**Hand-over after the customer visit: vacuum wafer robot with two arms**

The customer builds cluster tools for 200 mm wafers. He needs a two-armed robot that hangs in the floor of the transfer chamber and swaps a finished wafer for a fresh one. It is delivered and stored in its own wheeled stand, with a cover over the arms.

**Fixed by his tool**
- Floor: opening 290 mm, flat sealing face on the vacuum side. Twelve M6 evenly spaced on 324 mm; two 6 mm dowels on the same circle, opposite each other, midway between screws. The robot goes in from above.
- Round chamber, 600 mm inside. Both arms, folded and loaded, must turn in it.
- Slits 46 mm high and 236 mm wide. He will set their height to suit us.
- Cassettes with 6.35 mm pitch; wafers 0.725 mm thick.
- At most 600 mm of room below the floor.

**Performance**
- Wafer centre at least 650 mm from the turning axis; lift at least 80 mm; rotation at least 540° in all.
- Exchange at one station within 10 s, turning excluded. Ten million exchanges between overhauls.
- Repeats within ±0.2 mm at the wafer. Either hand also carries a 1 kg setting gauge.
- Touches only the outer 3 mm of the wafer's back.
- 10⁻⁶ Pa, up to 80 °C, total helium leakage below 10⁻⁸ Pa m³/s.

**Parked**
- At most 500 x 600 mm on the floor and 120 kg, rolled by hand. The arms must not move on the way.

**Business**
- 150 a year, at a works cost of about €30,000 with stand and cover.

We have the usual resources of a vacuum equipment builder: sheet metal, machining, grinding, welding, clean assembly and leak testing in house. Outside we can call on foundries, moulders, extruders, gear cutters, heat treaters, makers of ceramics and vacuum parts, platers, board assemblers and the bearing and drive catalogues.

---

**Air pushes harder than the robot weighs**

I start with the lift, because vacuum decides its load. The moving column needs a seal that follows at least 80 mm of travel. A sliding ring would carry air and moisture in with every stroke, which does not suit 10⁻⁸ Pa m³/s, so I take an edge-welded bellows, 168 mm outside and 140 inside. It is 155 mm long at the bottom and 55 at the top, which gives 100 mm between stops. On its mean radius of 77 mm the atmosphere pushes up with π x 77² x 0.101 = 1.9 kN. The lifted parts weigh perhaps 0.45 kN, so about 1.45 kN remains, upward. After venting, the weight alone pulls down. The drive and its brake must therefore hold both ways.

A 16 x 5 ball screw needs 1450 x 5 / 2π = 1.15 N m. A 400 W servo drives it through a 2:1 belt, and a 3.2 N m brake sits on the screw itself, where a broken belt cannot disable it.

I would like the screw on the axis, but the lifting plate's underside is already 391 mm below the floor. A nut hung one stroke lower gives 391 + 100 + 50 for the nut + 25 for the bearing + 39 for brake and pulley + 15 for the base = 620 mm. That is over the 600 allowed. I put the screw 80 mm to the side, where it rises past the turret's drive, and the drum ends at 540 mm. The price is a tilting moment of 1450 x 0.08 = 116 N m. Four carriages on two size 15 rails, 81.5 mm apart in height, take it with about 0.7 kN each, against a rating of 11.4 kN. Two struts tie the nut's seat to the bearing clamp above, so that the plate alone does not have to resist the tilt.

For the case I consider a cast drum. At 150 a year it needs a pattern, heavy machining and doors. A cage of ring, two extruded uprights, two posts and a bottom plate, all 6061, needs none of these, and two rolled 304 skins close it. Over its screw heads it measures 288.3 mm, for the 290 opening.

**Motors in air, arms in vacuum**

Motors inside the vacuum would save shaft seals, but they are special windings with no air to cool them. The cost aim settles it: catalogue servos and strain wave reducers, all in air. The two reach motors sit inside the column and turn with it. A cable loop would limit the rotation, so a slip ring under the hollow rotation reducer feeds them.

Three shafts then need rotary seals. A lip on a 25 mm reach shaft rubs 19 mm per 86° stroke, two strokes an exchange: about 375 km in ten million exchanges. I use magnetic fluid held on teeth, where nothing rubs. At an estimated 0.25 bar a tooth, the column's twelve teeth hold 3 bar and a reach shaft's ten hold 2.5, against 1 bar. The column and the pole rings are 420 steel because they carry the flux.

One crossed roller bearing, 120 x 180 x 25, places the turret. The reducer has bearings of its own, so a coupling with two thin steel discs sits between them and takes up offset and tilt.

**Two hands through one slit**

Arms facing opposite ways would need a half turn in every exchange, at least 1 s, with a wafer that nothing clamps. I let both forks face the same way, 36 mm apart in height; changing over takes 36/42 = 0.9 s of lift.

Each arm is two parallelograms of 208 mm links. A single pair of links driven by steel bands is the alternative. Over a 60 K rise, an aluminium link outgrows a stainless band by some 3.6 x 10⁻⁴, which adds about 70 MPa to the band. I use two equal 60-tooth gears in a 420 elbow box instead. Their backlash of 0.08 mm at 30 mm radius would let the wrist wander 0.08/30 x 208 = 0.55 mm, so the driving gear is split and three springs press its halves against opposite flanks. Slit hubs, pinched by M6 screws, carry the torque; keys only set the angles.

The links are solid 6061, 31 x 20 mm, because the hand's load twists them. Their bearings sit in 420 liners shrunk in by 0.06 mm. At 80 °C the aluminium gives back about 13 x 10⁻⁶ x 36 x 60 = 0.028 mm, so the liners stay tight.

The fork must enter a cassette. Its blade is 2.45 mm thick, which leaves 6.35 - 0.725 - 2.45 = 3.2 mm. Aluminium of that thickness would bend about five times as far as alumina under the same load, so the fork is alumina, fired and diamond-ground. A ledge from 98 mm radius outwards carries the wafer. Three jack screws in the wrist level the fork.

**Parked narrower than its own circle**

Folded, the arms sweep 530 mm, and a cover that let them turn would break the 500 mm limit. Held with the forks along the stand, they are only 430 mm wide. One transport pin passes through both wrists into the flange; it is needed anyway, since reach and rotation have no brakes. The cover is then 442 x 544 mm. Its long sides clear the elbows by only 4.4 mm, so four plastic runners guide it on rods while it is lifted.

The stand is extruded 6063 profile with milled plugs. Its top plate repeats ten of the chamber floor's twelve threads. At 120 kg the four castors carry 30 kg each, which small ones rated for 40 would bear. But on an uneven floor or a door sill two diagonal ones can take nearly all of it, 120 / 2 = 60 kg each, and one could break and tip the robot. I therefore take castors with 75 mm wheels, rated for 75 kg.

**Making and building it**

At 150 a year I avoid dedicated tools, except extrusion dies and what the bellows and ceramic makers need. Sheet parts are laser-cut and folded; shafts, seal parts and rings are turned, and ground where they run or seat; plates, links and wrists are milled. Bearings, reducers, motors, screw, rails, slip ring, sensors, castors and fasteners are bought. Where bearing tolerances add up, a spacer is ground to the measured gap, which costs fitting time but spares tight tolerances on every part of the stack.

The order is: shafts, seals and head; column and main bearing; lift frame; bellows and leak test; cage and lift drive; wiring and skins. The robot then goes into its stand, where the arms are built on, levelled and pinned. The cover comes last.

**What holds and what is still open**

- Floor interface: met at the flange: twelve holes and two for dowels on 324 mm. The case has only 0.85 mm all round in the opening; its tolerances must be summed first. Depth below the floor: met, 543 mm over the hatch screws.
- Chamber: met, 530 mm in 600.
- Reach: met, 2 x 208 x sin 56° + 372 = 717 mm. Lift: met, 94 mm between the limit sensors. Rotation: met, 720°.
- Slit: tight, to be tested. Links, wrist and fork screws stand 33.4 mm high, so 12.6 mm remains for picking. A pick stroke of 24 mm would be 11.4 mm too much there, so my motion sequence picks with 10, which leaves 1.3 mm above and below. Sag must be worked out against that, or the stroke cut. Width: met, (236 - 200) / 2 = 18 mm a side. The slit's middle must lie 202.7 mm above the floor.
- Cassette: to be tested. I estimate 1.8 mm of sag at the tips with a wafer, against 3.2 mm of room. The 10 mm pick is too long here, where the fork can rise only 2 x 5.625 - 1.95 = 9.3 mm; the sequence needs a shorter one.
- Exchange: to be tested. Four strokes of 1.3 s and about 1.5 s of lifting make 7 s.
- Life: the screw calculates to (13.5/1.45)³ = 800 million turns, about 70 million exchanges with 56 mm of lift, or 11 turns, each. Bellows (after a fatigue sum by its maker), gears and slip ring are to be tested.
- Repeatability, leakage, pressure and running at 80 °C: to be tested. A wafer can slide 0.3 mm in its pocket, against ±0.2 allowed: friction must hold it, or the pocket shrink. Helium through the FKM O-rings and heat at the reach motors, as catalogue servos usually allow 40 °C, are to be calculated.
- 1 kg gauge: the arms are laid out for 1.5 kg; the sag under it is to be tested.
- Wafer contact: met, at most 2.3 mm from the edge.
- Parked size: met. The castors' pedals reach 86 mm from their stems, which makes 2 x (156 + 86) = 484 mm by 2 x (188 + 86) = 548 mm when they swivel outwards. Locking of the lift: met, its weight needs 450 x 0.005 / 2π = 0.36 N m of the brake's 3.2. The pin blocks reach and rotation, but its play and bending over 141 mm aren't worked out yet. Mass: about 100 kg by estimate, to be weighed.
- Cost: not costed; quotes are needed. Catalogue drives in air, the cage and the folded sheet serve it.

Some weaknesses remain. The upper arm's links pass only 2.6 mm above the lower fork's screws; if their sag, yet to be calculated, uses that up, the 36 mm step must grow. The pinned arms hide two of the twelve chamber screws, so the pin has a second seat 60° on. Wafers are held only by friction and a rim 0.5 mm high: at 180°/s a folded wafer already feels π² x 0.164 = 1.6 m/s², so acceleration must stay gentle. Its limits in the drives have yet to be set, from the ledge's measured friction.

design.py (build123d, millimetres) builds the pieces and their assembly, and ends with product, the parts list, where each made piece names the folder of its shop programs. Its other words: bodies: what moves as one, the first standing still; joins: how the copies of a body hold; joints: a tree, each at 0 in the pose drawn; stops: copies that meet at the end of a range; loops: pins that close a linkage; couples: gears, screws, belts and cables; springs: their two ends; order: each copy with the way it comes from, and how far; show: about six seconds of the product at work; carries: the load of its use; yearly: how many are made in a year; spec: the ratings, loads, sizes and flows of such a product; drives: what moves each axis; tools: tool points with their payload; harnesses: wires and cables with their ends, holds and runs, cut to length; fills: oil, gas, sand, potting or vacuum in a vessel, not drawn. Part 1 of 6:

FILE: design.py
"""Vacuum double-arm wafer robot for 200 mm wafers, parked in its transport stand under the arm cover."""
import math
from contextlib import contextmanager

from build123d import *


UP, DOWN, RIGHT, LEFT, BACK, FRONT = (0, 0, 1), (0, 0, -1), (1, 0, 0), (-1, 0, 0), (0, 1, 0), (0, -1, 0)
ABOVE, BELOW = (Align.CENTER, Align.CENTER, Align.MIN), (Align.CENTER, Align.CENTER, Align.MAX)
SIDES = (-1, 1)


def polar(radius, angle):
    return radius * math.cos(math.radians(angle)), radius * math.sin(math.radians(angle))


def bolt_circle(diameter, count, start=0):
    return [polar(diameter / 2, start + 360 * k / count) for k in range(count)]


def corners(x, y):
    return [(i * x, j * y) for j in SIDES for i in SIDES]


# ---- Screws and fits; screws in air get thread locker, those in vacuum get vacuum grease and are torqued
PITCH = {3: 0.5, 4: 0.7, 5: 0.8, 6: 1, 8: 1.25, 10: 1.5}
CLEAR = {3: 3.4, 4: 4.5, 5: 5.5, 6: 6.6, 8: 9}
HEAD = {3: 5.5, 4: 7, 5: 8.5, 6: 10, 8: 13}
COUNTERBORE = {3: 6.5, 4: 8, 5: 10, 6: 11}
SOCKET = {3: 2.5, 4: 3, 5: 4, 6: 5, 8: 6}
SMALL_SOCKET = {3: 2, 4: 2.5, 5: 3, 6: 4, 8: 4}
SLIP, PRESS, SPIGOT_PLAY, SPACER_PLAY = 0.02, 0.03, 0.05, 0.1
CHAMFER, LARGE_CHAMFER, RAMP = 0.5, 1, 1.5  # the ramp leads a seal or a bearing on to its seat
DOWEL_D, DOWEL_L, DOWEL_SEAT, DOWEL_SOCKET, DOWEL_SLOT_L = 4, 16, 10, 8, 5
RELIEF_W, RELIEF, THREAD_RELIEF, EASE = 1.5, 0.25, 2, 0.3  # at shoulders: grinding relief and its depth, thread relief, the mate's chamfer
DRAW, SHIM_T = 0.2, 0.5  # a shaft or seat is shorter by the draw than the stack clamped on it
RING_SHORTFALL = 0.25  # a matched bearing ring may be so much under its width
FITTING_STOCK = 2 * RING_SHORTFALL + 0.2  # a spacer in a stack with two such rings is made so much too long, and ground to suit
PIN_DRAW, PAIR_DRAW = DRAW + 3 * RING_SHORTFALL, DRAW + 2 * RING_SHORTFALL

# ---- Transport stand; heights are over the floor
FRAME_W, FRAME_H = 415, 550
FRAME_D = 510
PROFILE, PROFILE_WALL, PROFILE_CORNER, RECESS_W, RECESS = 45, 2, 1, 24, 1.5
VOID_WALL, VOID_LEG, VOID_CORNER, JOINT_ACCESS_D, RIVET_NUT_D = 1.8, 7, 0.5, 14, 7
CASTOR_H, BASE_T, RUBBER_T, TOP_T, TOP_INSET, TOP_OPENING = 100, 12, 2, 10, 3, 290
BASE_CORNER, TOP_CORNER = 3, 6
Z_BASE = CASTOR_H + BASE_T
Z_FRAME = Z_BASE + FRAME_H
Z_FLANGE = Z_FRAME + RUBBER_T + TOP_T
Z_LOW_RAIL, Z_HIGH_RAIL = Z_BASE + PROFILE / 2, Z_FRAME - PROFILE / 2
RAIL_X, RAIL_Y = (FRAME_W - PROFILE) / 2, (FRAME_D - PROFILE) / 2
CROSS_L, POST_L = FRAME_W - 2 * PROFILE, FRAME_H - 2 * PROFILE
WALL_OUT = PROFILE / 2 - RECESS
WALL_IN = WALL_OUT - PROFILE_WALL
POSTS = [(RAIL_X, -RAIL_Y), (RAIL_X, RAIL_Y), (-RAIL_X, RAIL_Y)]  # the front left corner is open
PLUG_L, PLUG_SCREW, PLUG_TAP, PLUG_HALF, TONGUE_W = 35, 16.5, 12, WALL_IN - 0.15, RECESS_W - 0.4
DISC_D, DISC_T, DISC_X, DISC_Y = 38, 3, 77, 126
DISCS = corners(DISC_X, RAIL_Y) + corners(RAIL_X, DISC_Y)
CRUSH_SLEEVE_D, SLEEVE_WALL, SLEEVE_ROOM, NIP = 12, 1.5, 0.5, 0.1  # a sleeve is shorter by the nip than what it guards
PLATE_BOLTS = [(i * RAIL_X, 0) for i in SIDES]
CASTORS, CASTOR_STEM, CASTOR_TURNS = corners(156, 188), 10, (170, 232, 180, 230)
WHEEL_D, WHEEL_W, CASTOR_TRAIL, PEDAL_PIVOT = 75, 23, 27, (-33, 0, -14.5)
FOOT_R, FOOT_L, FOOT_W, FOOT_H, FOOT_CORNER, FOOT_CAP_T = 155, 50, 22, 26, 4, 2
FOOT_ANGLES = (205, 335, 90)
FOOT_HOLES = [(0, -13.5), (0, 13.5)]
BRACKET_W, BRACKET_T, BRACKET_DROP, BRACKET_LIP, BRACKET_SCREW = 50, 2, 62, 36, 26
BRACKET_X, BRACKET_Y, BRACKET_PITCH, BRACKET_BEND, BRACKET_SLOT, SLOT_DROP = 100, 185, 30, 3, 20, 5.5
COLLAR_D, COLLAR_H = 18, 6
ROD_D, ROD_X, ROD_Y = 8, 190, 235
ROD_L, ROD_TIP_D, ROD_POINT = 176, 4, 4
RODS = corners(ROD_X, ROD_Y)
COVER_W, COVER_H, COVER_T, Z_COVER = 442, 150, 1.5, 852.5
COVER_D, COVER_SEAM = 544, 0.5
RUNNER_X, RUNNER_Y, RUNNER_H, Z_RUNNER = COVER_W / 2 - COVER_T, 249, 140, Z_COVER - COVER_H + 73  # a runner's back, its studs' row, its length and middle
RUNNER_T, RUNNER_EDGES, RUNNER_PLAY, RUNNER_STUDS = 35, (-21, 9), 1, [(-50, 0), (50, 0)]
RUNNER_HOLE, RUNNER_NUT_ROOM, RUNNER_FLOOR, CLINCH_STUD = 5, 12, 9, (4, 16)
RUNNER_REBATE = (ROD_Y + ROD_D / 2 + RUNNER_PLAY - RUNNER_Y, RUNNER_X - ROD_X - ROD_D / 2 - RUNNER_PLAY)
LEG_W, LEG_X, LEG_PITCH, LEG_TAIL = 35, 144.5, 17, 12
LEG_T, LEG_BEND = 5, 6.5
LEG_H, LEG_HOLES, SHIM_H = Z_COVER - COVER_T - Z_HIGH_RAIL, [(i * LEG_PITCH / 2, 0) for i in SIDES], RECESS_W - 1
KNOB_X, KNOB_Y, KNOB_D, KNOB_H, KNOB_THREAD = 167, 240, 21, 11, 5
FERRULE_D, FERRULE_H = 14, 5
FERRULE_HOLE, FERRULE_BITE = 7, 0.08
EAR_X, EAR_Y, EAR_HALF, EAR_CORNER, EAR_CLIP = KNOB_X - LEG_X, FRAME_D / 2 - KNOB_Y, 8, 4, 14

# ---- Flange and case; from here on heights are over the flange's underside, and the connector panel looks to -y
ROBOT_TURN = -31
FLANGE_D, FLANGE_T, FLANGE_BORE, FLANGE_CIRCLE = 340, 23, 138, 324
FLANGE_HOLES = bolt_circle(FLANGE_CIRCLE, 12, 15)  # chamber floor: twelve M6 on 324
STAND_SCREWS = FLANGE_HOLES[:1] + FLANGE_HOLES[3:]  # the stand leaves out the two that lie under the pinned arm
FLANGE_RING, BELLOWS_RING, HEAD_RING = (295, 5), (160, 3), (112, 2.5)  # O-rings, bore and cord
DOVETAIL_MOUTH, DOVETAIL_ANGLE = 4.6, 24  # keeps the flange's O-ring in while the robot hangs on the hoist
DRUM_R, DRUM_L, SKIN_T, SKIN_LAP = 142.5, 540, 1, 2.7
SKIN_L, SKIN_SCREWS = DRUM_L - 0.5, (-50, -220, -390)
WINDOW_FROM, WINDOW_TO, WINDOW_H = -22.5, 27, 77
PANEL_R, PANEL_T, PANEL_H, FACET, PANEL_END = 137, 1.5, 84, 18, 29
Z_PANEL_SCREW, Z_ROUND_SOCKET, Z_DSUB, Z_EARTH, Z_PANEL_REBATE = -532.5, -502, -494.5, -470.5, PANEL_H - DRUM_L + 1
ROUND_D, ROUND_CUT, ROUND_HOLES, PANEL_TAP = 22, 22.5, [(10.5, 10.5), (-10.5, -10.5)], 8
DSUB_CUT, DSUB_HOLES = (11.4, 41.6, 2), [(0, -23.5), (0, 23.5)]  # D-sub, shell size B
LABEL_T = 0.2
FLANGE_DOWEL_D, FLANGE_DOWELS = 6, bolt_circle(FLANGE_CIRCLE, 2)  # for the chamber's dowels
HOIST_HOLES, HOIST_TAP = [polar(159, angle) for angle in (36, 206, 241)], 14  # for DIN 580 M8 eyes under a spreader, clear of the pinned arms
CASE_R, CASE_T, CASE_BORE, CASE_CIRCLE = 140.3, 15, 240, 260  # ring and bottom plate
CASE_SCREWS, CASE_DOWELS = bolt_circle(CASE_CIRCLE, 4, 30) + bolt_circle(CASE_CIRCLE, 4, 60), bolt_circle(CASE_CIRCLE, 2, 45)
Z_FLOOR = CASE_T - DRUM_L
UPRIGHT_X, UPRIGHT_W, UPRIGHT_L, UPRIGHT_ROW = 121, 90, DRUM_L - 2 * CASE_T, 129
UPRIGHT_SCREWS, UPRIGHT_DOWELS, END_TAP = [(UPRIGHT_ROW, y) for y in (-28, 0, 28)], [(UPRIGHT_ROW, y) for y in (-14, 14)], 14
CAGE_DOWELS, RAIL_SEAT, RAIL_SEAT_EDGES = [(i * x, y) for i in SIDES for x, y in UPRIGHT_DOWELS], 2, (-7.5, 8.5)
SEAM_Y, SEAM_W, SEAM_SCREW, FRONT_SEAM_L = 126.5, 26, 133, 463
BOTTOM_SCREWS = [(i * x, y) for i in SIDES for x, y in UPRIGHT_SCREWS] + [(0, SEAM_SCREW)]
RING_SCREWS = BOTTOM_SCREWS + [(0, -SEAM_SCREW)]
BOARD_L, BOARD_W, BOARD_T, BOARD_CORNER, BOARD_AT, BOARD_HOLES, STANDOFF_H = 90, 56, 1.6, 2, (64, -50), corners(41, 24), 10
BOARD_HOLE_D, CELL_AT, CELL_PEGS, CELL_PEG_D = 3.2, (14, 2), [(-23.25, 6), (23.25, -6)], 2.65  # holder for an AA cell

# ---- Lift, drawn at its lowest
STROKE, LEAD = 100, 5
BELLOWS_OD, BELLOWS_ID, BELLOWS_L = 168, 140, 155
END_RING_D, END_RING_T, END_RING_H, WELD_LIP, BELLOWS_CIRCLE, BELLOWS_TAP, PILLAR_CIRCLE = 222, 8, 10, 0.8, 186, 10, 200
BELLOWS_SCREWS, RING_PILLARS = bolt_circle(BELLOWS_CIRCLE, 12, 15), bolt_circle(PILLAR_CIRCLE, 3, 30)
SUPPORT_D, SUPPORT_H, SUPPORT_ROOF, SUPPORT_MOUTH = 206, 53, 6, 139
Z_SUPPORT = -BELLOWS_L - 2 * END_RING_H
Z_BEARING = Z_SUPPORT - SUPPORT_H
MAIN_BEARING = (120, 180, 25)  # bore, outside, width
CLAMP_T, CLAMP_BORE, CLAMP_TAP, GREASE_ANGLE, GREASE_TAP = 12, 156, 12, 50, 8
CLAMP_SCREWS = [polar(96.5, i * angle) for i in SIDES for angle in (30, 70, 110, 150)]
GUIDE_L, GUIDE_H, GUIDE_HOLES, Z_GUIDE = 260, 28, (-120, -60, 0, 60, 120), -262
CARRIAGE_W, CARRIAGE_HOLES, Z_CARRIAGES = 34, corners(13, 13), (-271.5, -353)
CHEEK_T, CHEEK_W, CHEEK_H, CHEEK_GROOVE, GROOVE_PLAY, CHEEK_SINK, CHEEK_SHOULDER = 12, 64, 133, 2, 0.1, 6.5, 4
CHEEK_X = UPRIGHT_X - GUIDE_H
CHEEK_ENDS, CHEEK_TIES = (-22, 0, 22), (-24, 24)
CHEEK_SCREWS = [(i * (CHEEK_X - CHEEK_T / 2), y) for i in SIDES for y in CHEEK_ENDS]
Z_LIFTING, LIFTING_T, LIFTING_FRONT, LIFTING_NOSE, LIFTING_CORNER = Z_BEARING - CLAMP_T - CHEEK_H, 18, -104, 42, -40
Z_NUT = Z_LIFTING - LIFTING_T
NUT_ARM_X, NUT_ARM_ROOT, NUT_ARM_END, NOTCH_X, NOTCH_Y = (-38, 48), 70, 108, (-78, -21), 10  # the lifting plate's arm for the ball nut, and the notch beside it
LIFTING_BACK, LIFTING_ROUND, LIFTING_BLEND, MOTOR_POCKET, MOTOR_POCKET_CORNER = 36, 8, 10, 64, 5.5
SCREW_Y, SCREW_L, SCREW_JOURNAL, Z_SCREW, SCREW_KEY, SCREW_TAP = 80, 190, 38, -448, (3, 28, 1.8), 10
STRUTS, STRUT_D, STRUT_SINK = [(i * 25, SCREW_Y) for i in SIDES], 10, 10  # either side of the ball nut
# DIN 471 circlips by shaft size: groove, its width, free bore, thickness, back, lug, gap, hole
CIRCLIPS = {10: (9.6, 1.1, 9.3, 1, 1.8, 3.3, 2.4, 1.5), 24: (22.9, 1.3, 22.2, 1.2, 3, 4.4, 3.4, 2)}
NUT_HOLES = [polar(19, angle) for angle in (45, 90, 135, 225, 270, 315)]
FIXED_BEARING, FIXED_HOLES, FIXED_RECESS, LOCK_NUT_ROOM = (12, 55, 25), bolt_circle(42, 3, 90), 4, 30
DRIVE_TURN, Z_LIFT_MOTOR, Z_FIXED_SEAT, DECK_T = 190, -492, Z_SCREW - FIXED_BEARING[2], 7
Z_LIFT_BASE, LIFT_BASE_SCREWS = Z_FIXED_SEAT + FIXED_RECESS, [(x, j * 37) for x in (-32, 40) for j in SIDES]
LIFT_BASE_DOWELS, TUNNEL_W, DOORWAY_W, DECK_FROM, FEET_TO = [(-20, -37), (26, 37)], 64, 24, 37.5, 50
LIFT_BASE_W, LIFT_BASE_FROM, LIFT_BASE_CORNER, TAPER_FROM, DECK_TO, DECK_W = 84, -50, 6, 52, 101, 62
BRAKE_D, BRAKE_H, BRAKE_ROOM, BRAKE_HOLES, BRAKE_TAP, BRAKE_LEADS = 71, 19, 72, bolt_circle(65, 3, 60), 9, 16.5
BRAKE_HUB_D, BRAKE_HUB_L, BRAKE_HUB_SET = 18, 16, 1  # the hub is set so far back from the brake's mounting face
Z_BRAKE = Z_SCREW - SCREW_JOURNAL + BRAKE_HUB_SET
THERMOSTAT_AT, THERMOSTAT_HOLES, THERMOSTAT_TAP, THERMOSTAT_EAR = (12, LIFT_BASE_W / 2, -480), bolt_circle(24, 2), 7, 0.7
THERMOSTAT_H, THERMOSTAT_TABS = 20, 12
BUFFER_AT, BUFFER_D, BUFFER_H, BUFFER_TAP, PILLAR_TAP = (37, 96), 15, 15, 12, 14
PILLAR_STUD, PILLAR_FLATS = (6, 12), (19, 30, 12)  # thread and length; across, from and long
PILLAR_D, PILLAR_CUP, BUFFER_STROKE = 22, 18, 3
RING_PILLAR_H, RING_PILLAR_STUD = -Z_SUPPORT - 2 * END_RING_T - STROKE - BUFFER_H, (5, 7.5)
HATCH_X, HATCH_L, HATCH_W, HATCH_SCREWS, HATCH_TAP, HATCH_COVER, HATCH_T = 28, 116, 60, corners(56, 26), 8, (124, 64, 4), 1.5
SCREW_BEARING, SCREW_PASSAGE, NUT_PORT, CARRIAGE_PORT = (10, 26, 8), 28, (20, 0, -5), (-25, 16.5, 21.5)
Z_SCREW_BRACKET, SCREW_BRACKET_T, SCREW_BRACKET_HOLES = Z_SCREW + SCREW_L, 12, (-6.5, 6.5)
SCREW_BRACKET_W, SCREW_BRACKET_NOSE = 34, 12
Z_SENSORS, SENSOR_HOLES = (-388, -276), (-9.5, 9.5)
FLAG_T, FLAG_FOOT, FLAG_BLADE, FLAG_HOLES, FLAG_TAP = 1.5, 26, 14.5, (12, 21), 6
BELT_PITCH, BELT_W, SMALL_TEETH, LARGE_TEETH, BELT_SPAN, LIFT_SPAN = 3, 9, 30, 60, 66, 69
PULLEY_L, PULLEY_HUB, TENSION = 20, 7.5, 2
BELT_OFFSET = (PULLEY_L + PULLEY_HUB) / 2
CORD_RISE, TOOTH_GAP, TOOTH_DEPTH, TOOTH_ROUND = 0.38, 1.9, 1.28, 0.3  # HTD 3M; the belt's cord runs so far above the tips
SCREW_PULLEY_HUB, SCREW_END_D, INPUT_D, INPUT_BORE, INPUT_SEAT = 20, 10, 42, 29, 4.5
SCREW_END, SCREW_KEY_Z = DRAW - SCREW_JOURNAL - BRAKE_HUB_L - PULLEY_L, -SCREW_JOURNAL - (BRAKE_HUB_L + PULLEY_L) / 2
END_WASHERS = {4: (4.3, 15, 1.5), 5: (5.5, 18, 2)}  # under the lift's two pulleys: bore, outside, thickness
# Servo motors: flange square, bolt circle, hole, spigot, spigot height, flange thickness, shaft, shaft length, key, end thread
FRAME_40, FRAME_60 = (40, 46, 4.5, 30, 2.5, 5, 8, 25, 3, 3), (60, 70, 5.5, 50, 3, 7.5, 14, 30, 5, 5)
REACH_MOTOR_L, TURN_MOTOR_L, LIFT_MOTOR_L = 82, 80, 98
SMALL_MOTOR_HOLES, LARGE_MOTOR_HOLES = bolt_circle(FRAME_40[1], 4, 45), bolt_circle(FRAME_60[1], 4, 45)
NUT_BAR, NUT_BAR_T, NUT_ROWS = (60, 10, 2), 5, [x for x, _ in LARGE_MOTOR_HOLES[:2]]

# ---- Turret
TURN_RATIO, REACH_RATIO = 50, 80
Z_REDUCER, REDUCER_PLATE_T, REDUCER_PLATE_W, REDUCER_PLATE_FLAT, REDUCER_PLATE_ROUND = -321, 14, 120, 60, 20
Z_OUTPUT = Z_REDUCER + 21
REDUCER_PILOT, OUTPUT_RECESS, OUTPUT_PILOT_H = 90, 40, 0.8
REDUCER_HOLES, OUTPUT_HOLES, INPUT_HOLES = bolt_circle(102, 12), bolt_circle(57, 12), bolt_circle(35.5, 6)
HUB_T, HUB_D, HUB_BORE, HUB_SPIGOT_H, HUB_SCREWS = 8, 140, 37, 3, bolt_circle(108, 8, 22.5)
COUPLING_D, COUPLING_BORE, COUPLING_CIRCLE, FLEX_DISC_T, COUPLING_WASHER, HEAD_ROOM = 97, 67, 82, 0.5, 1, 11
HUB_STUDS, TUBE_STUDS = bolt_circle(COUPLING_CIRCLE, 3), bolt_circle(COUPLING_CIRCLE, 3, 60)  # where a disc is screwed to flange or hub, and to the tube
COUPLING_GAP = FLEX_DISC_T + 2 * COUPLING_WASHER
COUPLING_L = Z_BEARING - Z_OUTPUT - 2 * (HUB_T + COUPLING_GAP)
TUBE_D, TUBE_BORE, TUBE_L, TUBE_FLANGE_D, TUBE_FLANGE_T, TUBE_PILOT_H, TUBE_MOUTH = 24, 18, 77, 65, 3, 2, 2.5
SLIP_RING_HOLES, SLIP_RING_DROP, SLIP_FLANGE_T, SLIP_HEAD_H, PLUG_PASSAGE = bolt_circle(46, 3, 90), 20, 3, 4, 30
DRIVE_PIN_AT, DRIVE_PIN_L, DRIVE_PIN_SEAT, DRIVE_SLOT = (0, 10.5), 50, 8, (4.1, 6)  # the slot's width and depth
COLUMN_D, COLUMN_BORE, COLUMN_COLLAR, COLUMN_NECK, COLUMN_NECK_H, Z_COLUMN = 134, 116, 142, 96, 31, 12
COLUMN_RELIEF, COLUMN_RAMP, COLUMN_MOUTH = 2, 2, 0.7
Z_HEAD, HEAD_H, HEAD_ROOF, HEAD_SCREWS = 28, 85, 4, bolt_circle(124, 8, 22.5)
HEAD_SPIGOT_L, HEAD_RAMP, HEAD_GROOVE_W, Z_HEAD_RING, SHAFT_PASSAGE = 18, 3, 3.4, 4, 27
SPACING = 60  # between the two shafts, the elbow pins and the wrist pins
PAIR = [(SPACING / 2, 0), (-SPACING / 2, 0)]
SHAFT_BEARING = (25, 47, 12)  # bore, outside, width
BALL_SHARE, BALLS = 0.29, 15  # a ball's diameter, of outside less bore; balls in a shaft bearing
# Magnetic-fluid seals: a magnet between two pole rings holds a ring of fluid on each tooth of the shaft, and each ring holds 0.25 bar
MAIN_SEAL, SHAFT_SEAL = (135, 165, 6), (25, 42, 5)  # track, seat, width of a pole ring
MAGNETS = {MAIN_SEAL: (142, 158, 5), SHAFT_SEAL: (30, 40, 3)}  # bore, outside, width
POLE_O_RINGS = {MAIN_SEAL: (161.5, 2), SHAFT_SEAL: (39.5, 1.5)}
POLE_GAP, STAGE_PITCH, STAGE_GROOVE, COLLAR_GAP = 0.1, 1, 0.6, 1
SEAL_H = {seal: 2 * seal[2] + magnet[2] for seal, magnet in MAGNETS.items()}
SEAL_SPACER_BORE = {MAIN_SEAL: 156, SHAFT_SEAL: 37}
Z_COLLAR, SHAFT_COLLAR, SLEEVE_L, FITTING_RING_T, RING_NIP = 7, 31, 36, 2, 0.02
BEARING_DEPTH = HEAD_H - Z_HEAD + Z_COLLAR + SHIM_T
Z_LOCK_NUT = Z_COLLAR - SLEEVE_L - 2 * SHAFT_BEARING[2]
Z_SHAFT_THREAD, SHAFT_THREAD_RELIEF = Z_LOCK_NUT - 2, (3, 1.1)
Z_FLEXSPLINE, FLEX_BORE, FLEX_BOSS_T, FLEX_WASHER_T = Z_LOCK_NUT - 14, 11, 3, 2
Z_SPLINE = Z_FLEXSPLINE - 18.5
Z_REACH_MOTOR = Z_SPLINE - 25
FLEX_HOLES, SPLINE_HOLES = bolt_circle(17, 6), bolt_circle(44, 6, 30)
FLEX_SCREW, FLEX_WASHER_D, FLEX_WASHER_HOLE = 4, 24, 4.3  # the cup of a size 14 strain wave gear takes six M4
SPLINE_D, SPLINE_ROOM_H, NUT_ROOM, NUT_ROOM_H, FLEX_ROOM, KEY_HOLE_D, Z_KEY_HOLE = 50, 8, 41, 13, 37.5, 4, Z_SPLINE - 8
HOUSING_D, Z_HOUSING, HOUSING_SCREWS = 114, Z_SPLINE - 3, corners(14, 46)

# ---- Arms; the forks point to +x of the turret
LINK_L, LINK_T, BOSS_D, LINK_FLANK, LINK_BLEND = 208, 20, 44, 9, 8
LINER_D, LINER_FLANGE, LINER_RECESS, SHRINK = 36, 39, 39.5, 0.06  # half of the shrink is left at 80 C
SLIT_W, PINCH_OFFSET, PINCH_SEAT = 1.5, 14.5, 9.5  # a hub's pinch screw: from the bore's axis, and its head from the slit's middle
FOLDED, EXTENDED = -30, 56  # the links' angle from square to the fork's line
REACH_ANGLE = EXTENDED - FOLDED
OVERRUN, STOP_R, STOP_PIN_D, STOP_SEAT, STOP_SLOT_W = 1, 21, 6, 8, 7  # a pin in a slot of each elbow gear stops the arm so many degrees past either end
STOP_SWEEP = REACH_ANGLE + 2 * OVERRUN - math.degrees((STOP_SLOT_W - STOP_PIN_D) / STOP_R)
STOP_PINS = [tuple(Vector(x, 0) + polar(STOP_R, math.copysign(90 - (FOLDED + EXTENDED) / 2, x)))[:2] for x, _ in PAIR]
Z_ARM, ARM_STEP = 32, 36  # underside of the lower arm; the upper arm lies one step higher
PIVOT_BEARING, SHOULDER_BEARING = (15, 28, 7), (20, 32, 7)
LIP, CAP_T, PIVOT_RELIEF, SHOULDER_RELIEF = 1.5, 4.5, 24, 28
CAP_THREAD, CAP_TAP = {PIVOT_BEARING: (30, 1), SHOULDER_BEARING: (33, 1)}, 5  # diameter and pitch; depth
CAP_STEP, CAP_HOLLOW, CAP_HOLLOW_D, CAP_SLOT, VENT_D = 0.8, 3.4, 20, (3, 1.5), 2.5
CAP_HOLES, CAP_PIN = bolt_circle(24.5, 2), (2, 2.4)  # blind holes for a pin spanner: diameter and depth
PIN_D, SHAFT_END_D, GEAR_BORE, GEAR_PRESS, GEAR_RAMP = PIVOT_BEARING[0], SHOULDER_BEARING[0], 16, 0.02, 0.8
PIN_HEAD_D, PIVOT_WASHER_D, PIVOT_WASHER_T, SHAFT_WASHER_D, SHAFT_WASHER_T = 23, 19, 3, 23.5, 4  # washers and spacers touch only the inner rings
BOX_Z, OUTER_Z, WRIST_Z = 21, 64, 85  # over the arm's underside
BOX_W, BOX_H, GEAR_ROOM, LID_T, LID_EDGE, PIVOT_SHIM_T, PRELOAD = 70, 20.5, 64, 9, 1, 1, 0.01
LID_SCREWS, LID_DOWELS = [(x, j * y) for x, y in ((-6.5, 29.5), (0, 21)) for j in SIDES], [(6.5, j * 29.5) for j in SIDES]
GEAR_MODULE, GEAR_TEETH, GEAR_W, GEAR_HUB, GEAR_HUB_D, BACKLASH = 1, 60, 11, 12, 24, 0.08
GEAR_STEP, SPLIT_Z, SCISSOR_W, SCISSOR_PLAY = (GEAR_HUB - GEAR_W) / 2, 5.5, 4, 0.04  # the driving gear is split at that height
GEAR_SPRING_D, GEAR_SPRING_WIRE, GEAR_SPRING_L, GEAR_SPRING_R, GEAR_SPRING_ANGLES = 5.5, 0.8, 12, 20, (120, 180, 240)
SPRING_POCKET_W, SPRING_POCKET, SPRING_POCKET_CORNER, WIND_UP = 7.5, 2.9, 1.1, 4.2  # the scissor gear is wound up by two teeth
KEEPER_AT, KEEPER_HOLE, SCISSOR_SWEEP = polar(21, 72), 3.3, STOP_SWEEP + 4
KEEPER_D, KEEPER_L, KEEPER_WALL, KEEPER_SLOT = 3, 10, 0.6, 0.4  # slotted spring pin, ISO 8752
SHORT_SPACER = BOX_Z - LINK_T + 2 * LIP
NECK_SPACER = OUTER_Z + LIP - BOX_Z - BOX_H - PIVOT_BEARING[2]
SHOULDER_SPACER = ARM_STEP - 2 * SHOULDER_BEARING[2]
GEAR_Z = BOX_Z + BOX_H - GEAR_HUB
PIN_FROM, PIN_TO = PIVOT_WASHER_T + PAIR_DRAW, OUTER_Z + LINK_T - CAP_T - PIN_DRAW  # an elbow pin's ends, from the outer face of its drive link
HUB_KEY_Z, RISING_GEAR, HANGING_GEAR = 12.5, GEAR_Z + GEAR_HUB / 2, OUTER_Z + LINK_T - GEAR_Z - GEAR_HUB / 2
PIN_KEY, SHAFT_KEY = (5, 10, 3), (6, 12, 3.5)  # width and height, length, depth in the shaft
PIN_KEY_SEAT = (PIN_KEY[0], PIN_KEY[0] + PIN_KEY[1], PIN_KEY[2])  # a square-ended key bears over all its length
SHAFT_KEY_Z, PIN_TAP = 8.5, 11
SHAFT_HUB = (0, SHAFT_END_D, SHAFT_KEY, SHOULDER_RELIEF, LIP, CAP_T)  # place along the link, bore, key, recess, its depth below and above
RISING_HUB, HANGING_HUB = (LINK_L, PIN_D, PIN_KEY, PIVOT_RELIEF, PIVOT_WASHER_T, LIP), (0, PIN_D, PIN_KEY, PIVOT_RELIEF, LIP, PIVOT_WASHER_T)
Z_SHAFT_END = Z_ARM + ARM_STEP + LINK_T - CAP_T
WRIST_T, WRIST_L, WRIST_W, WRIST_BORE, WRIST_HEAD_T = 11, 139, 70, 16, 2
WRIST_FLARE, WRIST_BLEND, WRIST_CORNER = (0, 50), 60, 3
WRIST_SHOULDER, WRIST_PIN_L = LIP + CHAMFER - WRIST_T, WRIST_Z + WRIST_T - OUTER_Z - CAP_T - PAIR_DRAW
LOCK_X, LOCK_HOLE, LOCK_DEPTH, LOCK_STUD = 65, 8.2, 10, (5, 12)  # the transport pin passes through both folded wrists into the flange
LOCK_R, Z_LOCK = -2 * LINK_L * math.sin(math.radians(FOLDED)) - LOCK_X, Z_ARM + ARM_STEP + WRIST_Z + WRIST_T
LOCK_L = Z_LOCK - FLANGE_T + LOCK_DEPTH - 1
LOCK_TURNS = (0, 60)  # pinned in its second seat, the turret uncovers the last two chamber screws
HOLDER_FROM, HOLDER_TAIL_W, HOLDER_FLARE, HOLDER_T, HOLDER_GAP, FORK_SEAT = 72, 24, 92, 12, 1, 3.5  # as in the wrist, from its middle and its underside
JACK_SCREWS, PULL_SCREWS, HOLDER_DOWELS = [(80, 0), (131, -27), (131, 27)], [(119, j * 13) for j in SIDES], [(100, j * 27) for j in SIDES]
DOWEL_LAND, DOWEL_ROOM = 1.5, 5  # the wrist guides each dowel by a short land, so that the holder can tilt
FORK_GRIP, FORK_T, FORK_W, FORK_GAP, FORK_CLAMP_T = 40, 4, 120, 70, 1.5
BLADE_T, BLADE_R, BLADE_RAMP = 2.45, 108, 4  # all that passes between the wafers of a 200 cassette, pitch 6.35
FORK_NECK, FORK_HEEL, FORK_CROTCH, FORK_TIPS = 52, -135, 45, (89, 99)  # the neck's length; the others from the wafer's centre
FORK_BLEND, CROTCH_BLEND, FORK_CORNER, TEACH_HOLE = 40, 30, 2, 6
FORK_SCREWS, FORK_PINS, FORK_PIN_SEAT, FORK_HOLE, FORK_TAP = [(x, j * 20) for x in (8, 32) for j in SIDES], [(20, j * 27) for j in SIDES], 12.5, 5, 11
CLAMP_GAP, CONE_WASHER, CONE_FITTED = 0.5, (4.3, 9, 1, 1.3), 1.2  # DIN 6796: bore, outside, thickness and free height; its height at 1.4 kN
HAND_L = 372  # from the middle of the wrist to the wafer's centre
FORK_X = WRIST_L + HOLDER_GAP
WAFER_D, WAFER_T, POCKET_D, POCKET_LEAD, POCKET_RELIEF = 200, 0.725, 200.6, 201.2, 196
POCKET_FLOOR, POCKET_SEAT, POCKET_WALL = 1.8, 1.95, 0.3
# Relief, ledge, wall, lead-in, rim and ramp, as radius and height
POCKET = [(0, POCKET_FLOOR), (POCKET_RELIEF / 2, POCKET_FLOOR), (POCKET_RELIEF / 2, POCKET_SEAT), (POCKET_D / 2, POCKET_SEAT),
          (POCKET_D / 2, POCKET_SEAT + POCKET_WALL), (POCKET_LEAD / 2, BLADE_T), (BLADE_R, BLADE_T), (BLADE_R + BLADE_RAMP, FORK_T)]

# ---- Cable clips and terminals
CLIP_W, CLIP_T, CLIP_LEG, CLIP_H, CLIP_TAP = 10, 1.2, 8, 2.6, 10.5
POST_CLIP_X, Z_POST_CLIPS, EDGE_CLIP, UNDER_CLIP, LOOP_L = 8, {"foot": -432, "head": -335}, 26, (48, -18.5), 228
POST_RUN = Z_POST_CLIPS["head"] - Z_POST_CLIPS["foot"]
STAY_L, STAY_W, STAY_T, STAY_FOOT, STAY_CORNER, STAY_SCREWS = 136, 18, 1.5, 9, 5, [(-4, j * 4) for j in SIDES]
STAY_X, STAY_TIES, TIE_SLOT, TIE_SPAN, MOTOR_BUNDLE_D = 3.5, {"branch": -76.5, "tail": -128}, (5, 2), 8, 4
STAY_BAR_W, STAY_BAR_H, ENCODER_TIE_Y, ENCODER_CABLE_D = 56, 16, 20, 4  # the cross bar holds the encoder cables apart from the motor wires
EARTH_AT, LUG_T, LUG_WASHER_T, Z_SLIP_SOCKETS, SLIP_SOCKET_X, ROTOR_SOCKET_X = (14, -92), 0.8, 0.9, -28, 23, 7
ROUND_BACK, DSUB_BACK, SENSOR_OUTLET = -16, -9, (0, 3.5, -8.5)
POWER_PINS, ENCODER_PINS = bolt_circle(12.2, 12, 15) + bolt_circle(6.2, 6) + [(0, 0)], bolt_circle(5, 4) + bolt_circle(12, 10)
DSUB_PINS = [(x, 2.77 * (k - (count - 1) / 2)) for x, count in ((-1.42, 13), (1.42, 12)) for k in range(count)]


# ---- Drawing aids
def facing(point, way):
    """A place on a face that looks that way."""
    return Plane(point, z_dir=way).location


def spots(points, z, way=UP, frame=Location()):
    return [frame * facing((x, y, z), way) for x, y in points]


def outline(points, plane=Plane.XY):
    """A closed outline; a third number rounds that corner."""
    with BuildSketch(plane) as sketch:
        area = sum(a[0] * b[1] - b[0] * a[1] for a, b in zip(points, points[1:] + points[:1]))
        Polygon(*[p[:2] for p in (points if area > 0 else points[::-1])], align=None)
        for u, v, radius in (p for p in points if len(p) == 3):
            fillet(sketch.vertices().sort_by_distance((u, v, 0))[0], radius)
    return sketch.sketch


def section(points):
    """Half a section to revolve, as (radius, height)."""
    return outline(points, Plane.XZ)


def both_sides(points):
    return points + [(p[0], -p[1], *p[2:]) for p in points[::-1]]


def drill(places, d, depth):
    with Locations(*places):
        Cylinder(d / 2, depth, align=BELOW, mode=Mode.SUBTRACT)


def core(d):
    return round(d - PITCH[d] + 0.01, 1)


def tap(places, d, depth):
    """Blind tapped holes, with the core hole three pitches deeper."""
    drill(places, d, depth)
    drill(places, core(d), depth + 3 * PITCH[d])


def ream(places, depth=DOWEL_SEAT, d=DOWEL_D):
    """Dowel holes, drilled a little deeper than they are reamed; the pin stops on the step."""
    drill(places, d, depth)
    drill(places, d - 0.2, depth + 1.5)


def dowel_slots(pairs, plane=Plane.XY):
    """The second dowel of each pair enters a slot that points at the first, so that their distance may stray and grow with heat."""
    with BuildSketch(plane) as sketch:
        for (x0, y0), (x, y) in zip(pairs[::2], pairs[1::2]):
            with Locations((x, y)):
                SlotOverall(DOWEL_SLOT_L, DOWEL_D + SLIP, rotation=math.degrees(math.atan2(y - y0, x - x0)))
    return sketch.sketch


def lead_in(places, d, width=CHAMFER):
    with Locations(*places):
        Cone(d / 2, d / 2 + width, width, align=BELOW, mode=Mode.SUBTRACT)


def relief(r, shoulder, way, width=RELIEF_W, depth=RELIEF):
    """The corners of a groove in a shaft of radius r, from that side (1: above) to its shoulder."""
    return [(r, shoulder + way * width), (r - depth, shoulder + way * width), (r - depth, shoulder)]


def stud(d, length):
    """The corners of a stud under a shoulder at z = 0."""
    r, depth = d / 2, round(0.7 * PITCH[d], 1)
    return [(0, -length), (r - depth, -length), (r, depth - length), *relief(r, 0, -1, THREAD_RELIEF, depth)]


def spanner_flats(across, start, length):
    with Locations(*[(i * across, 0, start) for i in SIDES]):
        Box(across, 2 * across, length, align=ABOVE, mode=Mode.SUBTRACT)


def sunk(d):
    return d + 0.5


def countersink(d):
    """The radius for the head of an ISO 10642 screw."""
    return 1.12 * d


def counterbore(places, d, depth):
    drill(places, CLEAR[d], depth)
    drill(places, COUNTERBORE[d], sunk(d))


def groove_depth(o_ring):
    return round(0.76 * o_ring[1], 1)


def groove_radii(o_ring):
    return [sum(o_ring) / 2 + i * round(0.66 * o_ring[1], 1) for i in SIDES]


def face_groove(o_ring):
    """The section of an O-ring's groove in a face that looks down at z = 0."""
    inner, outer = groove_radii(o_ring)
    return section([(inner, 0), (outer, 0), (outer, groove_depth(o_ring)), (inner, groove_depth(o_ring))])


def dovetail(o_ring):
    """The corners of such a groove, where it is to hold its O-ring."""
    depth = groove_depth(o_ring)
    undercut = depth * math.tan(math.radians(DOVETAIL_ANGLE))
    inner, outer = ((sum(o_ring) + i * DOVETAIL_MOUTH) / 2 for i in SIDES)
    return [(inner, 0), (outer, 0), (outer + undercut, depth), (inner - undercut, depth)]


def ring(bore, outside, height):
    with BuildPart() as part:
        Cylinder(outside / 2, height, align=ABOVE)
        Hole(bore / 2)
    return part.part


def key_seat(key, shaft_d, z):
    width, length, depth = key
    with BuildSketch(Plane.YZ.offset(shaft_d / 2 - depth)) as sketch:
        with Locations((0, z)):
            SlotOverall(length, width, rotation=90)
    return sketch.sketch


def keyway_top(key, shaft_d):
    return shaft_d / 2 + key[0] - key[2] + 0.3


def keyed_bore(key, shaft_d, x=0, way=1):
    """The keyway points that way along x."""
    with BuildSketch() as sketch:
        with Locations((x, 0)):
            Circle(shaft_d / 2)
            Rectangle(keyway_top(key, shaft_d), key[0], align=(Align.MIN if way > 0 else Align.MAX, Align.CENTER))
    return sketch.sketch


def facet(index, z, depth=0):
    """A place on one of the connector panel's three faces, with y up."""
    return Rot(0, 0, index * FACET) * Pos(0, depth - PANEL_R, z) * Rot(90, 0, 0)


ROBOT = Pos(0, 0, Z_FLANGE) * Rot(0, 0, ROBOT_TURN)
TURRET = Pos(0, 0, Z_FLANGE) * Rot(0, 0, -90)
LIFT_DRIVE = Pos(0, SCREW_Y) * Rot(0, 0, DRIVE_TURN)  # in the robot; x runs from the ball screw to its motor
TURN_DRIVE = Rot(0, 0, -90)  # in the robot; x runs from the axis to the rotation motor
HATCH = LIFT_DRIVE * Pos(HATCH_X, 0)  # in the bottom plate, under the lift's belt
FLIP = Rot(180, 0, 0)
RUNNER_BACKS = [Plane((i * RUNNER_X, j * RUNNER_Y, Z_RUNNER - Z_COVER), (0, 0, i * j), (-i, 0, 0)).location for i, j in corners(1, 1)]  # in the cover
COVER_STUDS = [place for back in RUNNER_BACKS for place in spots(RUNNER_STUDS, -COVER_T, frame=back)]
FEET = [Rot(0, 0, angle) * Pos(FOOT_R, 0) for angle in FOOT_ANGLES]
LOCK_SEATS = [ROBOT.inverse() * TURRET * Rot(0, 0, turn) * Pos(-LOCK_R, 0, FLANGE_T) for turn in LOCK_TURNS]  # in the flange
GREASE_PORT = Rot(0, 0, GREASE_ANGLE) * facing((SUPPORT_D / 2, 0, MAIN_BEARING[2] / 2), RIGHT)  # in the lifting support
GREASE_INLET = ROBOT * Pos(0, 0, Z_BEARING) * GREASE_PORT
THERMOSTAT_SEAT = Pos(0, 0, -Z_FLOOR) * Plane(THERMOSTAT_AT, RIGHT, BACK).location  # in the lift base
BRAKE_SEAT = Plane((0, 0, Z_BRAKE - Z_FLOOR), BACK, DOWN).location  # in the lift base, with x toward the leads
PULLEY_SET_SCREW = facing((0, -SCREW_PULLEY_HUB / 2, PULLEY_HUB / 2), FRONT)  # in the screw pulley


def clip_seat(screw, way, toward):
    """The place of a cable clip's screw, on a face that looks that way, with x toward the cable."""
    return Plane(screw, toward, way).location


def edge_seat(side):
    corner, along = Vector(side * CHEEK_X, LIFTING_CORNER), Vector(side * (LIFTING_NOSE - CHEEK_X), LIFTING_FRONT - LIFTING_CORNER).normalized()
    return clip_seat(corner + along * EDGE_CLIP + (0, 0, Z_LIFTING - LIFTING_T / 2), along.cross(Vector(0, 0, -side)), -along)


# Cable clips in the robot: size and seat
TRUNKS = {"power": (-1, 5), "signal": (1, 8)}
POST_CLIPS = {f"{trunk} {end}": (d, clip_seat((side * POST_CLIP_X, -SEAM_Y, z), BACK, (side, 0, 0))) for trunk, (side, d) in TRUNKS.items() for end, z in Z_POST_CLIPS.items()}
EDGE_CLIPS = {f"{trunk} edge": (d, edge_seat(side)) for trunk, (side, d) in TRUNKS.items()}
UNDER_CLIPS = {name: (3, clip_seat((side * UNDER_CLIP[0], UNDER_CLIP[1], Z_NUT), DOWN, FRONT)) for name, side in zip(("under left", "under right"), SIDES)}
FLOOR_CLIPS = {name: (d, clip_seat((x, y, Z_FLOOR), UP, toward)) for name, d, x, y, toward in
               (("power floor", 4, -66, -35, RIGHT), ("encoder floor", 4, -4, 24, FRONT), ("control floor", 3, -12, -36, FRONT))}


def clip_seats(clips, z=0):
    """In a piece whose origin lies at that height."""
    return [Pos(0, 0, -z) * seat for _, seat in clips.values()]


# ---- Stand and cover
def profile_section(plane):
    """Box profile: an eight-sided hollow, a void in each corner and a shallow recess in each face."""
    void, flat = PROFILE / 2 - VOID_WALL, RECESS_W / 2
    with BuildSketch(plane) as sketch:
        RectangleRounded(PROFILE, PROFILE, PROFILE_CORNER)
        with PolarLocations(PROFILE / 2, 4):
            Rectangle(2 * RECESS, RECESS_W, mode=Mode.SUBTRACT)
        add(octagon(WALL_IN, flat), mode=Mode.SUBTRACT)
        with PolarLocations(0, 4):
            add(outline([(void, void, VOID_CORNER), (void - VOID_LEG, void, VOID_CORNER), (void, void - VOID_LEG, VOID_CORNER)]), mode=Mode.SUBTRACT)
    return sketch.sketch


def octagon(half, flat):
    return outline(both_sides([(half, flat), (flat, half), (-flat, half), (-half, flat)]))


def wall(point, way):
    """The place on the floor of a profile's recess, that way from a point of its axis."""
    return facing(Vector(point) + Vector(way) * WALL_OUT, way)


def pierce(points, way, d):
    drill([wall(point, way) for point in points], d, PROFILE_WALL)


def side_rail(side, upper):
    """Each joint screw sits inside the hollow, behind a hole for its head in the opposite wall."""
    ends = [(0, j * RAIL_Y, 0) for j in SIDES]
    posts = [(0, y, 0) for x, y in POSTS if x * side > 0]
    with BuildPart() as rail:
        extrude(profile_section(Plane.XZ), FRAME_D / 2, both=True)
        pierce(ends, (-side, 0, 0), CLEAR[8])
        pierce(ends, (side, 0, 0), JOINT_ACCESS_D)
        pierce(posts, DOWN if upper else UP, CLEAR[8])
        pierce(posts, UP if upper else DOWN, JOINT_ACCESS_D)
        if upper:
            pierce([(0, 0, 0)], UP, CRUSH_SLEEVE_D + SLEEVE_ROOM)
            pierce([(0, 0, 0)], DOWN, CLEAR[8])
            pierce([(0, y + step, 0) for y, step in corners(BRACKET_Y, BRACKET_PITCH / 2)], (side, 0, 0), RIVET_NUT_D)
        else:
            for way in (UP, DOWN):
                pierce([(0, j * DISC_Y, 0) for j in SIDES], way, CRUSH_SLEEVE_D + SLEEVE_ROOM)
    return rail.part


def make_lower_left_rail():
    return side_rail(-1, upper=False)


def make_lower_right_rail():
    return side_rail(1, upper=False)


def make_upper_left_rail():
    return side_rail(-1, upper=True)


def make_upper_right_rail():
    return side_rail(1, upper=True)


def make_lower_cross_rail():
    with BuildPart() as rail:
        extrude(profile_section(Plane.YZ), CROSS_L / 2, both=True)
        pierce([(i * (CROSS_L / 2 - PLUG_SCREW), 0, 0) for i in SIDES], UP, CLEAR[8])
        for way in (UP, DOWN):
            pierce([(i * DISC_X, 0, 0) for i in SIDES], way, CRUSH_SLEEVE_D + SLEEVE_ROOM)
    return rail.part


def make_upper_cross_rail():
    with BuildPart() as rail:
        extrude(profile_section(Plane.YZ), CROSS_L / 2, both=True)
        pierce([(i * (CROSS_L / 2 - PLUG_SCREW), 0, 0) for i in SIDES], DOWN, CLEAR[8])
        pierce([(x + step, 0, 0) for x, step in corners(BRACKET_X, BRACKET_PITCH / 2)], FRONT, 7)
        pierce([(x + step, 0, 0) for x, step in corners(LEG_X, LEG_PITCH / 2)], FRONT, CLEAR[5])
    return rail.part


def make_post():
    with BuildPart() as post:
        extrude(profile_section(Plane.XY), POST_L / 2, both=True)
        pierce([(0, 0, k * (POST_L / 2 - PLUG_SCREW)) for k in SIDES], RIGHT, CLEAR[8])
    return post.part


def make_joint_plug():
    """Fills the end of a profile; its tongue lies in the recess of the side rail"""
    with BuildPart() as plug:
        extrude(octagon(PLUG_HALF, TONGUE_W / 2), -PLUG_L)
        Box(TONGUE_W, 2 * PLUG_HALF, RECESS, align=ABOVE)
        tap([Pos(0, 0, RECESS), facing((PLUG_HALF, 0, -PLUG_SCREW), RIGHT)], 8, PLUG_TAP)
        Hole(core(8) / 2)
    return plug.part


def leg_screws(way):
    return [facing(Vector(way) * PLUG_HALF + (0, 0, LEG_X + step - CROSS_L / 2), way) for step, _ in LEG_HOLES]


def make_leg_plug():
    """The plug of an upper cross rail also takes the screws of a cover leg"""
    with BuildPart() as plug:
        add(make_joint_plug())
        tap(leg_screws(BACK) + leg_screws(FRONT), 5, PLUG_TAP)
    return plug.part


def make_base_plate():
    with BuildPart() as plate:
        with BuildSketch():
            RectangleRounded(FRAME_W, FRAME_D, BASE_CORNER)
        extrude(amount=BASE_T)
        drill(spots(DISCS, BASE_T), 6, BASE_T)
        drill(spots(CASTORS, BASE_T), CASTOR_STEM, BASE_T)
        for foot in FEET:
            drill(spots(FOOT_HOLES, BASE_T, frame=foot), 6, BASE_T)
    return plate.part


def bracket_places(z):
    """On the frame's outer faces, with y pointing inward."""
    ends = [Rot(0, 0, turn) * Pos(i * BRACKET_X, -FRAME_D / 2, z) for turn in (0, 180) for i in SIDES]
    return ends + [Rot(0, 0, turn) * Pos(i * BRACKET_Y, -FRAME_W / 2, z) for turn in (270, 90) for i in SIDES]


def make_top_plate():
    """Stands in for the chamber floor."""
    with BuildPart() as plate:
        with BuildSketch():
            RectangleRounded(FRAME_W - 2 * TOP_INSET, FRAME_D - 2 * TOP_INSET, TOP_CORNER)
        extrude(amount=TOP_T)
        Hole(TOP_OPENING / 2)
        drill(spots(STAND_SCREWS, TOP_T, frame=Rot(0, 0, ROBOT_TURN)), 6, TOP_T)
        drill(spots(RODS, TOP_T), ROD_D, TOP_T)
        drill([place * Pos(0, BRACKET_SCREW) for place in bracket_places(TOP_T)], 5, TOP_T)
        drill(spots(PLATE_BOLTS, TOP_T), CLEAR[8], TOP_T)
    return plate.part


def make_rubber_strip():
    with BuildPart() as strip:
        Box(2 * BRACKET_X + BRACKET_W, PROFILE - 2 * TOP_INSET, RUBBER_T, align=ABOVE)
    return strip.part


def make_rubber_pad():
    return ring(CRUSH_SLEEVE_D + SLEEVE_ROOM, DISC_D, RUBBER_T)


def make_clamp_disc():
    return ring(CLEAR[6], DISC_D, DISC_T)


def make_disc_sleeve():
    """Stands on the base plate and takes the pull of a clamp disc's screw"""
    return ring(CRUSH_SLEEVE_D - 2 * SLEEVE_WALL, CRUSH_SLEEVE_D, PROFILE - NIP)


def make_bolt_sleeve():
    """Keeps a bolt of the top plate from crushing the rail"""
    return ring(CRUSH_SLEEVE_D - 2 * SLEEVE_WALL, CRUSH_SLEEVE_D, WALL_IN + PROFILE / 2 + RUBBER_T - NIP)

def make_bolt_collar():
    with BuildPart() as collar:
        Cylinder(COLLAR_D / 2, COLLAR_H, align=ABOVE)
        chamfer(collar.edges().filter_by(GeomType.CIRCLE), CHAMFER)
        Hole(CLEAR[8] / 2)
    return collar.part


def foot_piece(height):
    with BuildPart() as piece:
        with BuildSketch():
            RectangleRounded(FOOT_W, FOOT_L, FOOT_CORNER)
        extrude(amount=height)
        drill(spots(FOOT_HOLES, height), CLEAR[6], height)
    return piece.part


def make_foot_block():
    return foot_piece(FOOT_H)


def make_foot_cap():
    return foot_piece(FOOT_CAP_T)


def make_plate_bracket():
    t, r = BRACKET_T, BRACKET_BEND
    with BuildPart() as bracket:
        angle = [(0, -BRACKET_DROP), (0, 0, r), (BRACKET_LIP, 0), (BRACKET_LIP, t), (-t, t, r + t), (-t, -BRACKET_DROP)]
        extrude(outline(angle, Plane.YZ), BRACKET_W / 2, both=True)
        with BuildSketch(Plane.XZ):
            with Locations(*[(i * BRACKET_PITCH / 2, Z_HIGH_RAIL - Z_FLANGE - SLOT_DROP) for i in SIDES]):
                SlotOverall(BRACKET_SLOT, CLEAR[5], rotation=90)
        extrude(amount=t, mode=Mode.SUBTRACT)
        drill([Pos(0, BRACKET_SCREW, t)], CLEAR[5], t)
    return bracket.part


def make_right_leg():
    """A strap up the inside of the cover; its folded top has an ear for a thumb screw, and is clipped to clear the forks"""
    t, tip, near, far = LEG_T, EAR_X + EAR_HALF, EAR_Y - EAR_HALF, EAR_Y + EAR_HALF
    with BuildPart() as leg:
        strap = [(0, -LEG_TAIL), (0, LEG_H - t, LEG_BEND), (far, LEG_H - t), (far, LEG_H), (-t, LEG_H, LEG_BEND + t), (-t, -LEG_TAIL)]
        extrude(outline(strap, Plane.YZ), LEG_W / 2, both=True)
        extrude(outline([(0, near), (tip, near, EAR_CORNER), (tip, far, EAR_CORNER), (0, far)], Plane.XY.offset(LEG_H)), -t)
        chamfer(leg.edges().filter_by(Axis.Z).group_by(Axis.Y)[-1].sort_by(Axis.X)[0], EAR_CLIP)
        drill([facing((hole, -t, 0), FRONT) for hole, _ in LEG_HOLES], CLEAR[5], t)
        drill([Pos(EAR_X, EAR_Y, LEG_H)], KNOB_THREAD, t)
    return leg.part


def make_left_leg():
    with BuildPart() as leg:
        add(make_right_leg())
        mirror(about=Plane.YZ, mode=Mode.REPLACE)
    return leg.part


def make_leg_shim():
    """Fills the profile's recess behind a leg"""
    with BuildPart() as shim:
        with BuildSketch():
            RectangleRounded(LEG_W, SHIM_H, 2)
        extrude(amount=RECESS)
        drill(spots(LEG_HOLES, RECESS), CLEAR[5], RECESS)
    return shim.part


def make_guide_rod():
    """Pressed into the top plate. A runner of the cover slides on it, which keeps the cover off the arms as it is lowered."""
    r = (ROD_D + PRESS) / 2
    with BuildPart() as rod:
        revolve(section([(0, -TOP_T), (r - EASE, -TOP_T), (r, CHAMFER - TOP_T), (r, ROD_L - ROD_POINT), (ROD_TIP_D / 2, ROD_L), (0, ROD_L)]), Axis.Z)
    return rod.part


def make_cover_runner():
    """Its back, z = 0, lies on the cover's side wall; the rebate bears on the two outer sides of a guide rod, so that it cannot wedge"""
    (near, far), (flank, floor) = RUNNER_EDGES, RUNNER_REBATE
    with BuildPart() as runner:
        extrude(outline([(near, 0), (far, 0), (far, RUNNER_T), (flank, RUNNER_T), (flank, floor), (near, floor)], Plane.YZ), RUNNER_H / 2, both=True)
        drill(spots(RUNNER_STUDS, RUNNER_T), RUNNER_HOLE, RUNNER_T)
        drill(spots(RUNNER_STUDS, RUNNER_T), RUNNER_NUT_ROOM, RUNNER_T - RUNNER_FLOOR)
    return runner.part


def make_transport_pin():
    """Locks both reaches and the rotation, which have no brakes; the cover keeps it in"""
    with BuildPart() as pin:
        revolve(section([*stud(*LOCK_STUD), (ROD_D / 2, 0), (ROD_D / 2, LOCK_L), (0, LOCK_L)]), Axis.Z)
        chamfer(pin.edges().sort_by(Axis.Z)[-1], RAMP)
    return pin.part


def make_arm_cover():
    """Folded from one sheet; the corners close to a narrow seam."""
    t, x, y, h = COVER_T, COVER_W / 2, COVER_D / 2, COVER_H
    with BuildPart() as cover:
        for plane, half, length in ((Plane.YZ, y, x), (Plane.XZ, x, y)):
            channel = [(half, -h), (half, 0, 2 * t), (-half, 0, 2 * t), (-half, -h), (t - half, -h), (t - half, -t, t), (half - t, -t, t), (half - t, -h)]
            extrude(outline(channel, plane), length - 2 * t, both=True)
        with Locations(*[(0, j * (y - t / 2), -h) for j in SIDES]):
            Box(COVER_W, t, h - 2 * t, align=ABOVE)
        with Locations(*[(i * (x - t / 2), 0, -h) for i in SIDES]):
            Box(t, COVER_D - 2 * (t + COVER_SEAM), h - 2 * t, align=ABOVE)
        drill(spots(corners(KNOB_X, KNOB_Y), 0), FERRULE_HOLE, t)
        drill([place * FLIP for place in COVER_STUDS], CLINCH_STUD[0], t)
    return cover.part
